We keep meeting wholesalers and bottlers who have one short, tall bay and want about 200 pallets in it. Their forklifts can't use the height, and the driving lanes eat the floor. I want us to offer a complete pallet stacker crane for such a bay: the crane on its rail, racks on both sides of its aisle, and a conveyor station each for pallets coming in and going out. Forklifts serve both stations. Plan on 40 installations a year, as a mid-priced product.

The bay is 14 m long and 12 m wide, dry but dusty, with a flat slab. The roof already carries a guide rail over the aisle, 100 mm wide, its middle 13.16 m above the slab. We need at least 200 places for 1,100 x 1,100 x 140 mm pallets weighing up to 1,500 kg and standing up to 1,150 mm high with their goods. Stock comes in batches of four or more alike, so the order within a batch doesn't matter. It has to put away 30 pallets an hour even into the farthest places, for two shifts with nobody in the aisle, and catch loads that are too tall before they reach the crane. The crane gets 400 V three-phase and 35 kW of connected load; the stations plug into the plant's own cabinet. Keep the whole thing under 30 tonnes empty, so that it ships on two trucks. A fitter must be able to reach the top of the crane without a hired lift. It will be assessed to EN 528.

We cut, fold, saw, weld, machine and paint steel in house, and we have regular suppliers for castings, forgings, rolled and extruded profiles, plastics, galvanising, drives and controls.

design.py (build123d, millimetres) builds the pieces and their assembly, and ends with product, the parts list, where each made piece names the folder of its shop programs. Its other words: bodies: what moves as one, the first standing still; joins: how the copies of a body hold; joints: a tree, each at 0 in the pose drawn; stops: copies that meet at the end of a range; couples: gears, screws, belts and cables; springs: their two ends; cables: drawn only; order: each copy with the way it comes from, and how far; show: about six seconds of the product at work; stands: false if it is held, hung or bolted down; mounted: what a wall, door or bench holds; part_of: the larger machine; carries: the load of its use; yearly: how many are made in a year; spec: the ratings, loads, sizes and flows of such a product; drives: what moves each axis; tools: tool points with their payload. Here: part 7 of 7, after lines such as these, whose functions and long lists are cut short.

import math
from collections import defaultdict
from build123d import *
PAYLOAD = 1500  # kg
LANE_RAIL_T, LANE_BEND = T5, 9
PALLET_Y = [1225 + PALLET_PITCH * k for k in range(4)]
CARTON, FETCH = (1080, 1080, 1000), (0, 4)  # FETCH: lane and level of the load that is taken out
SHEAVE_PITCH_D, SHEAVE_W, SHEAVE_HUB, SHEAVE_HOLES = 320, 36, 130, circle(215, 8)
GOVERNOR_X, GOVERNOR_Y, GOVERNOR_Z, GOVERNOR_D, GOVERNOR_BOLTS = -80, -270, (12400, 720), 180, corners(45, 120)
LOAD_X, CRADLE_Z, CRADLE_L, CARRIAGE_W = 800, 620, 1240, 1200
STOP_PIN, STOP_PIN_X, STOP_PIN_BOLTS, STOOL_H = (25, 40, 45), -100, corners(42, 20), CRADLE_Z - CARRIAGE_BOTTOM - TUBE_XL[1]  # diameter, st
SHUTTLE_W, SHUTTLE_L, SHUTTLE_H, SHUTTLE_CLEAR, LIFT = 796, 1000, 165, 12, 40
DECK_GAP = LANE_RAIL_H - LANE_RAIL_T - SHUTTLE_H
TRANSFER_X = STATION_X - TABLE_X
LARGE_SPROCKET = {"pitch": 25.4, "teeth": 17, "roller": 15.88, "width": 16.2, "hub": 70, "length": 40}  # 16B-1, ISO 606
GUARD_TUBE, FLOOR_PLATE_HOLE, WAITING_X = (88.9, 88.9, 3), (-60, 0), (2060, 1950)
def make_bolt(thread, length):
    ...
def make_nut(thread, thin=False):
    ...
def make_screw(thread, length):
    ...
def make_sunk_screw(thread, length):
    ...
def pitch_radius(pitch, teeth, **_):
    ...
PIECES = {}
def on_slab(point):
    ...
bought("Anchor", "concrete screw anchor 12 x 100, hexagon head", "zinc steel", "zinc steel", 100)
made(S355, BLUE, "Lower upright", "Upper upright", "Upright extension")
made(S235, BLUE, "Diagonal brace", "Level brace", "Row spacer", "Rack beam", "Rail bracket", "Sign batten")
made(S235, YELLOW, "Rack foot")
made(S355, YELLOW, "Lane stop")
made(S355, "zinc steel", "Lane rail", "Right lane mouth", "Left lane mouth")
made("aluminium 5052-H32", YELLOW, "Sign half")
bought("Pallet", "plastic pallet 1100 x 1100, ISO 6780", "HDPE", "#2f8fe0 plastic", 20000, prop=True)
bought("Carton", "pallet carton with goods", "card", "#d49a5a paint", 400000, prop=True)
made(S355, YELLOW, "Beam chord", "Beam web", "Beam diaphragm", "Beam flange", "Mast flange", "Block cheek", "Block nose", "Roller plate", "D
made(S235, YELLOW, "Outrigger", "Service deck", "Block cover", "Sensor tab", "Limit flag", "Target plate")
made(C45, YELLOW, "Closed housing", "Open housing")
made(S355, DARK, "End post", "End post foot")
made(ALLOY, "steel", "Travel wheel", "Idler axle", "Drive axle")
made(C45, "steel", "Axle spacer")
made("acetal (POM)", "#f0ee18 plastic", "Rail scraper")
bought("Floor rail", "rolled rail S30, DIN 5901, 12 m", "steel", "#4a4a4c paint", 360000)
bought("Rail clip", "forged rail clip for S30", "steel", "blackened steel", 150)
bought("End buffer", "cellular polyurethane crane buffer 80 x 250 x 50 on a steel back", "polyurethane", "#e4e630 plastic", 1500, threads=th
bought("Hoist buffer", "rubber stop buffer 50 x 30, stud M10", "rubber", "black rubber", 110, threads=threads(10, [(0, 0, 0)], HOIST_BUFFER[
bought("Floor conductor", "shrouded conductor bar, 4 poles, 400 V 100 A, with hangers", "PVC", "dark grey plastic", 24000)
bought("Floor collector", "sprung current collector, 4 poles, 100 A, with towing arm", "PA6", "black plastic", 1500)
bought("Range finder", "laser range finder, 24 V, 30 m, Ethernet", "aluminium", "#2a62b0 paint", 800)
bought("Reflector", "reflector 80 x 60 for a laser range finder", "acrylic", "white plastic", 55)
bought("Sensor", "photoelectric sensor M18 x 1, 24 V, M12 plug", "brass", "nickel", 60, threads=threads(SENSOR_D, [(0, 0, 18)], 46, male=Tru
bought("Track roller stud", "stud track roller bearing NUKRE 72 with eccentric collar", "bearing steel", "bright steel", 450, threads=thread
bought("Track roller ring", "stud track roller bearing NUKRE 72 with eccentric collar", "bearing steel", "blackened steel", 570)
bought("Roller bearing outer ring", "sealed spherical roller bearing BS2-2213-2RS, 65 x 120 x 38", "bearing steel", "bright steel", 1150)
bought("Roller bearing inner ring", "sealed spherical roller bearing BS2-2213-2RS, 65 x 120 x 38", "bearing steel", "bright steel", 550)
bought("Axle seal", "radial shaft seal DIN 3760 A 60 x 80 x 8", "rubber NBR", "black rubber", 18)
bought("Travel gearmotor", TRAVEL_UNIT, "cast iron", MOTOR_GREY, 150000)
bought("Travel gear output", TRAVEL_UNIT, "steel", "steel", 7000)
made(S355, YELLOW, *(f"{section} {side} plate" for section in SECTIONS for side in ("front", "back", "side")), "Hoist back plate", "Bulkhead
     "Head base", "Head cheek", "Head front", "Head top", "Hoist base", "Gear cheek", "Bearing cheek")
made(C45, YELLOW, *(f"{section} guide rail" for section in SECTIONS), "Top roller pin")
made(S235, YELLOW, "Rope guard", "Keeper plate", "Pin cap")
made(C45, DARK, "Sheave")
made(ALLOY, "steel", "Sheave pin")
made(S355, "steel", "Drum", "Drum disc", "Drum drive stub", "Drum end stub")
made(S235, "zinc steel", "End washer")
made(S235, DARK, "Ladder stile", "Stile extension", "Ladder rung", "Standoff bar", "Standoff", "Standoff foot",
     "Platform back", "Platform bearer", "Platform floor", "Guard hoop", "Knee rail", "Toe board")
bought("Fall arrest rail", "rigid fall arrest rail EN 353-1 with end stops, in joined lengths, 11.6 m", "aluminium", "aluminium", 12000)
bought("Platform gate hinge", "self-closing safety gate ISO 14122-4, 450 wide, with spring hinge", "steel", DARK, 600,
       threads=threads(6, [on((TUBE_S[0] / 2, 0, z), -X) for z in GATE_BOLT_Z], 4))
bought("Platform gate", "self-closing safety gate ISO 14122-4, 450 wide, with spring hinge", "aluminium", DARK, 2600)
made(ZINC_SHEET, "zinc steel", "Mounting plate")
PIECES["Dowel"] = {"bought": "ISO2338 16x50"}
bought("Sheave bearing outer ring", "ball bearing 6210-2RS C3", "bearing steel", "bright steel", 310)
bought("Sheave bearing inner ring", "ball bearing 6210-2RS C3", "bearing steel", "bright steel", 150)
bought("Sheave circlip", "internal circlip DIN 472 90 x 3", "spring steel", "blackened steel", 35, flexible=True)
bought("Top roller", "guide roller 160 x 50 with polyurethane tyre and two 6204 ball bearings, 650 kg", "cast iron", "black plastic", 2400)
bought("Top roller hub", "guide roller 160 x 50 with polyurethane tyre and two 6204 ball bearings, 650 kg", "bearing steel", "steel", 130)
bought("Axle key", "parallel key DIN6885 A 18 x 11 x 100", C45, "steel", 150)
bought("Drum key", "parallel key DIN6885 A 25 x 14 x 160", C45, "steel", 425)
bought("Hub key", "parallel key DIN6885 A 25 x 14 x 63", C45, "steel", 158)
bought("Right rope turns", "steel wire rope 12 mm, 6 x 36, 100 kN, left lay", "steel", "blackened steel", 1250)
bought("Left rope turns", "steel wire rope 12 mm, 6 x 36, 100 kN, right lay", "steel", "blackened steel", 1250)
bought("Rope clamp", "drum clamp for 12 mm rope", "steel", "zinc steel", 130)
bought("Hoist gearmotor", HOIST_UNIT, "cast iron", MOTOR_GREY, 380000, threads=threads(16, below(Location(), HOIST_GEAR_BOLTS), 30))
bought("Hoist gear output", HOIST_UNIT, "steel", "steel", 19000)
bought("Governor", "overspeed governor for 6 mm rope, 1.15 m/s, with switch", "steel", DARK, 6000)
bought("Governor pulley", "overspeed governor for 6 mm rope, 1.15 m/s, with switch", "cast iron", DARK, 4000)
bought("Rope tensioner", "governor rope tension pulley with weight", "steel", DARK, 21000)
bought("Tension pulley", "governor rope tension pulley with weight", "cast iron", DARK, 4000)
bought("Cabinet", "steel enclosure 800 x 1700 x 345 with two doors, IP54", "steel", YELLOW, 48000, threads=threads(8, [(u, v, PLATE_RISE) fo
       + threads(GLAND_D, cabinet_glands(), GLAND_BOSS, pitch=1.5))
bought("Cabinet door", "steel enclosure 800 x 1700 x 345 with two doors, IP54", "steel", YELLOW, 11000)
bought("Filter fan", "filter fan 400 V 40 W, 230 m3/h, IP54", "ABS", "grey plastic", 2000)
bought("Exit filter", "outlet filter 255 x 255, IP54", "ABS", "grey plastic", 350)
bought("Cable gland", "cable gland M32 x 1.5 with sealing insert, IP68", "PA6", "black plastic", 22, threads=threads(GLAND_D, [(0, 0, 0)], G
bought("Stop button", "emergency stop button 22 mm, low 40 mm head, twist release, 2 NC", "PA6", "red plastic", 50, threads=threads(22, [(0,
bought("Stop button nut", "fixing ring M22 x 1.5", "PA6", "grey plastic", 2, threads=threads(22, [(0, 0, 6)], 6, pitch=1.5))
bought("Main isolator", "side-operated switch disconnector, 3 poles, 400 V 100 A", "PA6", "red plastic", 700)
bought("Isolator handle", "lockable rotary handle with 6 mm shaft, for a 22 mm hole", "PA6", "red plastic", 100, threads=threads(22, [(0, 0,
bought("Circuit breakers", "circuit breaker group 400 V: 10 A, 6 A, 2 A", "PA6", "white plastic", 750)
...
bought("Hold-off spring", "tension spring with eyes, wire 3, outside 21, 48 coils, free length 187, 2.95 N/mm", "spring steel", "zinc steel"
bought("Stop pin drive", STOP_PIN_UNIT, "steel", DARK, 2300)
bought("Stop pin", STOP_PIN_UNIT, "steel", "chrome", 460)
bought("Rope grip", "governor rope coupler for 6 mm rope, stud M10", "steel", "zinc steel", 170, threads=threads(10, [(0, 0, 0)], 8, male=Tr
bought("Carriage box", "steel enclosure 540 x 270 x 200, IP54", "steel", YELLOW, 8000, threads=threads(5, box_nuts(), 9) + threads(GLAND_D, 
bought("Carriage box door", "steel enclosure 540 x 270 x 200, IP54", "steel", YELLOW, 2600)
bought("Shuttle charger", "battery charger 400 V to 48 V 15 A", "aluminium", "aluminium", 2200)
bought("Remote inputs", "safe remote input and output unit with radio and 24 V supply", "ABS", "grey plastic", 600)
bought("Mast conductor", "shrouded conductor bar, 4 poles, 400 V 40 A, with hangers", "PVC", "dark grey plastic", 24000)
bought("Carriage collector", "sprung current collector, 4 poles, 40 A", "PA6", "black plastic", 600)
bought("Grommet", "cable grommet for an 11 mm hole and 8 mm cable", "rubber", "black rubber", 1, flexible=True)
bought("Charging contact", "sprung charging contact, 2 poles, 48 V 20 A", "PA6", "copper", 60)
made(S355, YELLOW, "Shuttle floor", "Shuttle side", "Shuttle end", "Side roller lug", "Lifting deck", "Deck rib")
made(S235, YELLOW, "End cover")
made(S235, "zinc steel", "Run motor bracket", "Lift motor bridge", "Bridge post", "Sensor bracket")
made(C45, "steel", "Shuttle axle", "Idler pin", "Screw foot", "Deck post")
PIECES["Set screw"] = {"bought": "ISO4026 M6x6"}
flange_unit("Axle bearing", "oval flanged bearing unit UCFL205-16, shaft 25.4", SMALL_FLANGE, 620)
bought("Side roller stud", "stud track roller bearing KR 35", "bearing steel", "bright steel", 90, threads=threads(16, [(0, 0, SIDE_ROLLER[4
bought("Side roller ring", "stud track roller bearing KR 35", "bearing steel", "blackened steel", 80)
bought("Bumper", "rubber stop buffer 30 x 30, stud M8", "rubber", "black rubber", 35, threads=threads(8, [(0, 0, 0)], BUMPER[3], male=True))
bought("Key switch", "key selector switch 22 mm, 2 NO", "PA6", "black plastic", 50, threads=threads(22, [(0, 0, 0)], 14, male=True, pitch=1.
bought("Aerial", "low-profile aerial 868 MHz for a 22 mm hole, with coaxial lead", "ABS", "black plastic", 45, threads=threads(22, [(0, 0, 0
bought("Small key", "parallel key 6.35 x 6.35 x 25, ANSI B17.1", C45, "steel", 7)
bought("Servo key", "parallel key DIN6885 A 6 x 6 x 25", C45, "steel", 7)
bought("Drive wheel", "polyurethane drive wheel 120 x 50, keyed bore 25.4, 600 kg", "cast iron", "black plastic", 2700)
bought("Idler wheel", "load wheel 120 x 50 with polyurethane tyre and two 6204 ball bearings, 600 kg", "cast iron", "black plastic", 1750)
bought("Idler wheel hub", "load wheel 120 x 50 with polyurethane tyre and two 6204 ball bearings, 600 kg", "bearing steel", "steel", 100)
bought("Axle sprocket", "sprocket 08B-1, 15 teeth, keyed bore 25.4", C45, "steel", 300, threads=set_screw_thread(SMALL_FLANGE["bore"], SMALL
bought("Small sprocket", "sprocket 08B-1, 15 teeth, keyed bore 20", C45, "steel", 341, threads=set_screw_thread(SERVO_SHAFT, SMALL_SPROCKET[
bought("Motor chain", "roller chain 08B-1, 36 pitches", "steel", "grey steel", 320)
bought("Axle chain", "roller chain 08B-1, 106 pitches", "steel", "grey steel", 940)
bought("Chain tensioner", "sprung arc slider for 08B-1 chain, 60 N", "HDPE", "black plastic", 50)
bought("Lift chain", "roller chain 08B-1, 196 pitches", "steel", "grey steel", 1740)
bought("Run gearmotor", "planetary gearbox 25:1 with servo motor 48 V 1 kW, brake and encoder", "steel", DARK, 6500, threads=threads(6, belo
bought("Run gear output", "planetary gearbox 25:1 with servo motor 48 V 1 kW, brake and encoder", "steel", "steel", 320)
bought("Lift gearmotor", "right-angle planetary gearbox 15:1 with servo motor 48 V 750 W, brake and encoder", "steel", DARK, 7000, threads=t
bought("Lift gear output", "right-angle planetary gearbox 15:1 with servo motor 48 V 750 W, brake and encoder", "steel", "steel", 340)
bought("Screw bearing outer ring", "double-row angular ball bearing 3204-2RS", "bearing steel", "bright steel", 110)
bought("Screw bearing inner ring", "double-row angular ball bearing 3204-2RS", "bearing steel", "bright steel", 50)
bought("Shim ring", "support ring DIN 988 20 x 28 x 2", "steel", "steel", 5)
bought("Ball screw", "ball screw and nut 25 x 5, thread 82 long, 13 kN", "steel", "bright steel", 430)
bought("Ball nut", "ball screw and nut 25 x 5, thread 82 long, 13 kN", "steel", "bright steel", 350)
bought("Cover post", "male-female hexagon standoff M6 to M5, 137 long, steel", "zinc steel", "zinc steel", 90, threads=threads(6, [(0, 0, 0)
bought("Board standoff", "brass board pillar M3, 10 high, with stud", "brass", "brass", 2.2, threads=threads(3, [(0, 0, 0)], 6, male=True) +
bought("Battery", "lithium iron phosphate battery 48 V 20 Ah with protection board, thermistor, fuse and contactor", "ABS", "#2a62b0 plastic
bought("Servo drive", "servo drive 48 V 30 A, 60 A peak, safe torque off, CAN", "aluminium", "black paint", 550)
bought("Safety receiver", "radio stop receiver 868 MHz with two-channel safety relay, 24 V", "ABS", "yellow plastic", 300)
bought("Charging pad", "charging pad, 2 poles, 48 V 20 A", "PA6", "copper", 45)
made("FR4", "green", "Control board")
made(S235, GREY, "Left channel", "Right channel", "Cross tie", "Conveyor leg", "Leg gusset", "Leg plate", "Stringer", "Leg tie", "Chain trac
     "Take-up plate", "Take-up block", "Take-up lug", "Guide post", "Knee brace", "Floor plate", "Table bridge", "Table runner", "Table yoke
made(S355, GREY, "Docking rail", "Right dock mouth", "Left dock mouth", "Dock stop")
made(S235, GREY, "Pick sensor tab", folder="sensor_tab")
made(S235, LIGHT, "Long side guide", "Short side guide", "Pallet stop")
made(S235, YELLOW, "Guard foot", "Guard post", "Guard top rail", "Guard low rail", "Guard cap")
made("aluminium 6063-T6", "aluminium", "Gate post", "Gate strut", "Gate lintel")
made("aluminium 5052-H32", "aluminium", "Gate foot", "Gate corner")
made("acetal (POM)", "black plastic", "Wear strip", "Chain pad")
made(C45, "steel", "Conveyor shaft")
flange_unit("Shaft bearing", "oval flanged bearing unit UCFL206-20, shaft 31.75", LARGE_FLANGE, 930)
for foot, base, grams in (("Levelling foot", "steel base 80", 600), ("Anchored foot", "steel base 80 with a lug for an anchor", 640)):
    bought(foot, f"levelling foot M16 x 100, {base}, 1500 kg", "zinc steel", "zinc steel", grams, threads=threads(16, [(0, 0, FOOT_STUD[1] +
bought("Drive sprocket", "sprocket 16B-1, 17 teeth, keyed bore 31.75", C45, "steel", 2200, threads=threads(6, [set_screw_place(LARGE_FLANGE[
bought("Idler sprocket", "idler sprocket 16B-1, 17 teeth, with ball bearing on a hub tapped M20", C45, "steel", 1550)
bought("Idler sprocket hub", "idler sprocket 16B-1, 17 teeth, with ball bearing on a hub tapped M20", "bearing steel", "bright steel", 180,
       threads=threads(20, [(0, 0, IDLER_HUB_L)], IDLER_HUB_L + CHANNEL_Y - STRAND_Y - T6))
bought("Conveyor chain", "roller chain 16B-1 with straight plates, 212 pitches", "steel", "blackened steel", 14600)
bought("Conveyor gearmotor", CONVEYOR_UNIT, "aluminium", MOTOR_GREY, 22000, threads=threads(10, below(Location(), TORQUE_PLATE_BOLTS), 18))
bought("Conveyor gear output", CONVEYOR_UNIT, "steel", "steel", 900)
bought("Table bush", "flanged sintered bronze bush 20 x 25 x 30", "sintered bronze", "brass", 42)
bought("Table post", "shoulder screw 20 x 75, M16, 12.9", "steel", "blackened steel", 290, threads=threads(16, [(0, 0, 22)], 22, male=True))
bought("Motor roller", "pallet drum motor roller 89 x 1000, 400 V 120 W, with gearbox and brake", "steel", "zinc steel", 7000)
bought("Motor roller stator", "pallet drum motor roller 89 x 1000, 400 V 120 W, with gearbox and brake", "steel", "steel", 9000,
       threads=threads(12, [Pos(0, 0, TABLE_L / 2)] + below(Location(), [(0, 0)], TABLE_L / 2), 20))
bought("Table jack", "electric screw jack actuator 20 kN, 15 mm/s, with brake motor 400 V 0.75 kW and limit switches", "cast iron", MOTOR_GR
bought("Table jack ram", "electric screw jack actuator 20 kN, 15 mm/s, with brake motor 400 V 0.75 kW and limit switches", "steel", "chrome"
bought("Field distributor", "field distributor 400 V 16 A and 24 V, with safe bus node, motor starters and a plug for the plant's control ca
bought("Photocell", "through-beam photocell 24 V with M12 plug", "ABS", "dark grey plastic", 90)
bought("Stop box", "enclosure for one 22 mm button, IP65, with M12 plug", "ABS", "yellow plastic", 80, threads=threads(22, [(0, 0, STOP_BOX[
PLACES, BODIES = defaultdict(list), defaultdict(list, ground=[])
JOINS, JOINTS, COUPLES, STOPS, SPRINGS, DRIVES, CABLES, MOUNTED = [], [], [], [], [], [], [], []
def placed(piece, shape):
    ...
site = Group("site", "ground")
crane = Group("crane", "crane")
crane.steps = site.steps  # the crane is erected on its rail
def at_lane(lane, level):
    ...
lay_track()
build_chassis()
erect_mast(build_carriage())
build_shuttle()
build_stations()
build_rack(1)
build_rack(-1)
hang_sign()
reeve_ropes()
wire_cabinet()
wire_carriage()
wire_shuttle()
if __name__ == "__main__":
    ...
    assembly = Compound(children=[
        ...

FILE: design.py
        *placed("Bolt M8x16", make_bolt(8, 16)),  # Bolt M8x16
        *placed("Bolt M8x20", make_bolt(8, 20)),  # Bolt M8x20
        *placed("Bolt M8x25", make_bolt(8, 25)),  # Bolt M8x25
        *placed("Bolt M8x100", make_bolt(8, 100)),  # Bolt M8x100
        *placed("Bolt M10x16", make_bolt(10, 16)),  # Bolt M10x16
        *placed("Bolt M10x20", make_bolt(10, 20)),  # Bolt M10x20
        *placed("Bolt M10x30", make_bolt(10, 30)),  # Bolt M10x30
        *placed("Bolt M10x70", make_bolt(10, 70)),  # Bolt M10x70
        *placed("Bolt M10x90", make_bolt(10, 90)),  # Bolt M10x90
        *placed("Bolt M10x110", make_bolt(10, 110)),  # Bolt M10x110
        *placed("Bolt M12x20", make_bolt(12, 20)),  # Bolt M12x20
        *placed("Bolt M12x25", make_bolt(12, 25)),  # Bolt M12x25
        *placed("Bolt M12x30", make_bolt(12, 30)),  # Bolt M12x30
        *placed("Bolt M12x35", make_bolt(12, 35)),  # Bolt M12x35
        *placed("Bolt M12x40", make_bolt(12, 40)),  # Bolt M12x40
        *placed("Bolt M16x35", make_bolt(16, 35)),  # Bolt M16x35
        *placed("Bolt M16x40", make_bolt(16, 40)),  # Bolt M16x40
        *placed("Bolt M16x45", make_bolt(16, 45)),  # Bolt M16x45
        *placed("Bolt M16x60", make_bolt(16, 60)),  # Bolt M16x60
        *placed("Bolt M16x70", make_bolt(16, 70)),  # Bolt M16x70
        *placed("Bolt M20x45", make_bolt(20, 45)),  # Bolt M20x45
        *placed("Bolt M20x65", make_bolt(20, 65)),  # Bolt M20x65
        *placed("Bolt M20x70", make_bolt(20, 70)),  # Bolt M20x70
        *placed("Bolt M20x80", make_bolt(20, 80)),  # Bolt M20x80
        *placed("Bolt M20x140", make_bolt(20, 140)),  # Bolt M20x140
        *placed("Bolt M20x200", make_bolt(20, 200)),  # Bolt M20x200
        *placed("Bolt M24x80", make_bolt(24, 80)),  # Bolt M24x80
        *placed("Nut M6", make_nut(6)),  # Nut M6
        *placed("Nut M8", make_nut(8)),  # Nut M8
        *placed("Nut M10", make_nut(10)),  # Nut M10
        *placed("Nut M12", make_nut(12)),  # Nut M12
        *placed("Nut M20", make_nut(20)),  # Nut M20
        *placed("Nut M24", make_nut(24)),  # Nut M24
        *placed("Screw M3x6", make_screw(3, 6)),  # Screw M3x6
        *placed("Screw M5x10", make_screw(5, 10)),  # Screw M5x10
        *placed("Screw M5x20", make_screw(5, 20)),  # Screw M5x20
        *placed("Screw M6x8", make_screw(6, 8)),  # Screw M6x8
        *placed("Screw M6x12", make_screw(6, 12)),  # Screw M6x12
        *placed("Screw M6x16", make_screw(6, 16)),  # Screw M6x16
        *placed("Screw M6x60", make_screw(6, 60)),  # Screw M6x60
        *placed("Screw M8x12", make_screw(8, 12)),  # Screw M8x12
        *placed("Screw M8x20", make_screw(8, 20)),  # Screw M8x20
        *placed("Screw M8x100", make_screw(8, 100)),  # Screw M8x100
        *placed("Screw M10x60", make_screw(10, 60)),  # Screw M10x60
        *placed("Screw M12x25", make_screw(12, 25)),  # Screw M12x25
        *placed("Screw M12x40", make_screw(12, 40)),  # Screw M12x40
        *placed("Sunk screw M5x12", make_sunk_screw(5, 12)),  # Sunk screw M5x12
        *placed("Sunk screw M5x16", make_sunk_screw(5, 16)),  # Sunk screw M5x16
        *placed("Sunk screw M5x25", make_sunk_screw(5, 25)),  # Sunk screw M5x25
        *placed("Sunk screw M6x20", make_sunk_screw(6, 20)),  # Sunk screw M6x20
        *placed("Thin nut M16x1.5", make_nut(16, thin=True)),  # Thin nut M16x1.5
        *placed("Thin nut M24x1.5", make_nut(24, thin=True)),  # Thin nut M24x1.5
    ])

AT_FETCH = at_lane(*FETCH)
ARRIVAL = WAITING_X[0] - TRANSFER_X
APPROACH = {
    **AT_FETCH,
    **{f"sheave {k}": -math.degrees(2 * AT_FETCH["hoist"] / SHEAVE_PITCH_D) for k in range(1, 5)},
    **{pulley: math.degrees(2 * AT_FETCH["hoist"] / GOVERNOR_D) for pulley in ("governor pulley", "tension pulley")},
    "infeed": -math.degrees(ARRIVAL / pitch_radius(**LARGE_SPROCKET)),
    "arriving load": ARRIVAL,
}

product = {
    "name": "Pallet stacker crane with shuttle",
    "yearly": 40,
    "pieces": PIECES,
    "bodies": dict(BODIES),
    "joins": JOINS,
    "joints": JOINTS,
    "stops": STOPS,
    "couples": COUPLES,
    "springs": SPRINGS,
    "drives": DRIVES,
    "tools": [{"on": "Lifting deck-1", "at": on_slab((LOAD_X, 0, CRADLE_Z + LANE_RAIL_T + SHUTTLE_H)), "payload_kg": PAYLOAD}],
    "carries": [{"on": ["Lifting deck-1"], "newtons": round(9.81 * PAYLOAD)}],
    # Rails
    #   400 V 3~ 100 A   floor conductor bar > collector > 4 x 16 mm2 > isolator; earth on the strip's earth bar
    #   400 V 3~ 80 A    isolator > both contactors in series > drive breakers: 63 A hoist inverter, 32 A travel inverter, 6 A brake rectifiers
    #   400 V 3~ 10 A    isolator > breaker > mast conductor bar > collector > 4 x 2.5 mm2 > carriage box
    #   400 V 0.1 A      2 A breaker > terminal strip > filter fan, which blows up past the inverters to the exit filter
    #   24 V 20 A        6 A breaker > power supply > PLC, safety controller, switch, radio, range finders, sensors, signal tower, contactor coils
    #   48 V 60 A peak   shuttle battery, fused, > 2 x 6 mm2 to each servo drive, 2 x 0.5 mm2 to the control board; charged at 15 A through contact and pad
    #   24, 5, 3.3 V     on the control board, 0.3 A each, for sensors, safety receiver, controller and radio
    #   400 V 16 A, 24 V each station's field distributor, plugged to the plant's own cabinet
    # Drives and inputs
    #   travel motor 22 A, 44 A peak   travel inverter 24 A, 48 A peak; orange 4 x 6 mm2 with brake pair; encoder on the green lead
    #   hoist motor 42 A, 70 A peak    hoist inverter 46 A, 92 A peak; orange 4 x 16 mm2 with brake pair; encoder on the green lead
    #   both brakes                    closed by springs; open only while the contactors are in and safety controller and PLC both switch their rectifier on
    #   run motor 26 A, lift 20 A      one servo drive each, 30 A, 60 A peak, with safe brake output; orange 4 x 4 mm2 with brake pair; encoders on the green leads
    #   conveyor motors 2.6 A, jacks 1.9 A, rollers 0.4 A, pick sensor   field distributor, 1.5 mm2 and M12 leads
    #   range finders, data light, radio   network switch; travel limit and governor switch: safety controller
    #   hoist range finder             reads the reflector on the carriage; while the shuttle crosses at 0.15 m/s the brake stays open, and the
    #                                  hoist holds the cradle level on this reading against the ropes' 28 mm of stretch
    #   load pin, safety gear switches, overhang, home and both hoist limit sensors   remote inputs > aerial > radio station > switch > safety controller
    #   stop pins 1.3 A                remote outputs: a pin drops only where a lane or dock faces it, and travel is barred until both are up
    #   shuttle's six sensors          optocouplers on the control board
    # Stop circuit
    #   cabinet button, and each station's button over distributor and data light   safety controller: opens both contactors, the brakes' DC side
    #                                  and both inverters' safe torque off, ends the radio's safe signal, and stops the distributors' starters
    #   shuttle buttons and keys, radio's safe signal   safety receiver, in two channels, to both servo drives' safe torque off; the board only reads it
    "cables": CABLES,
    "order": site.steps,
    "show": [
        {"move": APPROACH, "seconds": 3},
        {"move": {"stop pin 1": -STOP_PIN[1]}, "seconds": 0.2},
        {"move": {"run": PALLET_Y[0]}, "seconds": 1.2},
        {"move": {"lift": DECK_GAP}, "seconds": 0.4},
        {"move": {"lift": LIFT, "run": 0, "fetched load": math.hypot(PALLET_Y[0], LIFT - DECK_GAP)}, "seconds": 1.4},
        {"move": {"stop pin 1": 0}, "seconds": 0.2},
    ],
    "spec": {
        "grams": 21_400_000,  # an estimate: crane 5400 kg; racks, floor rail and stations 16000 kg; without the loads
        "volts": 400,
        "watts": 35_000,
    },
    "stands": False,
    "mounted": MOUNTED,
    "part_of": "warehouse building",  # its slab carries the anchors, and its roof the rail that the top rollers run on
}
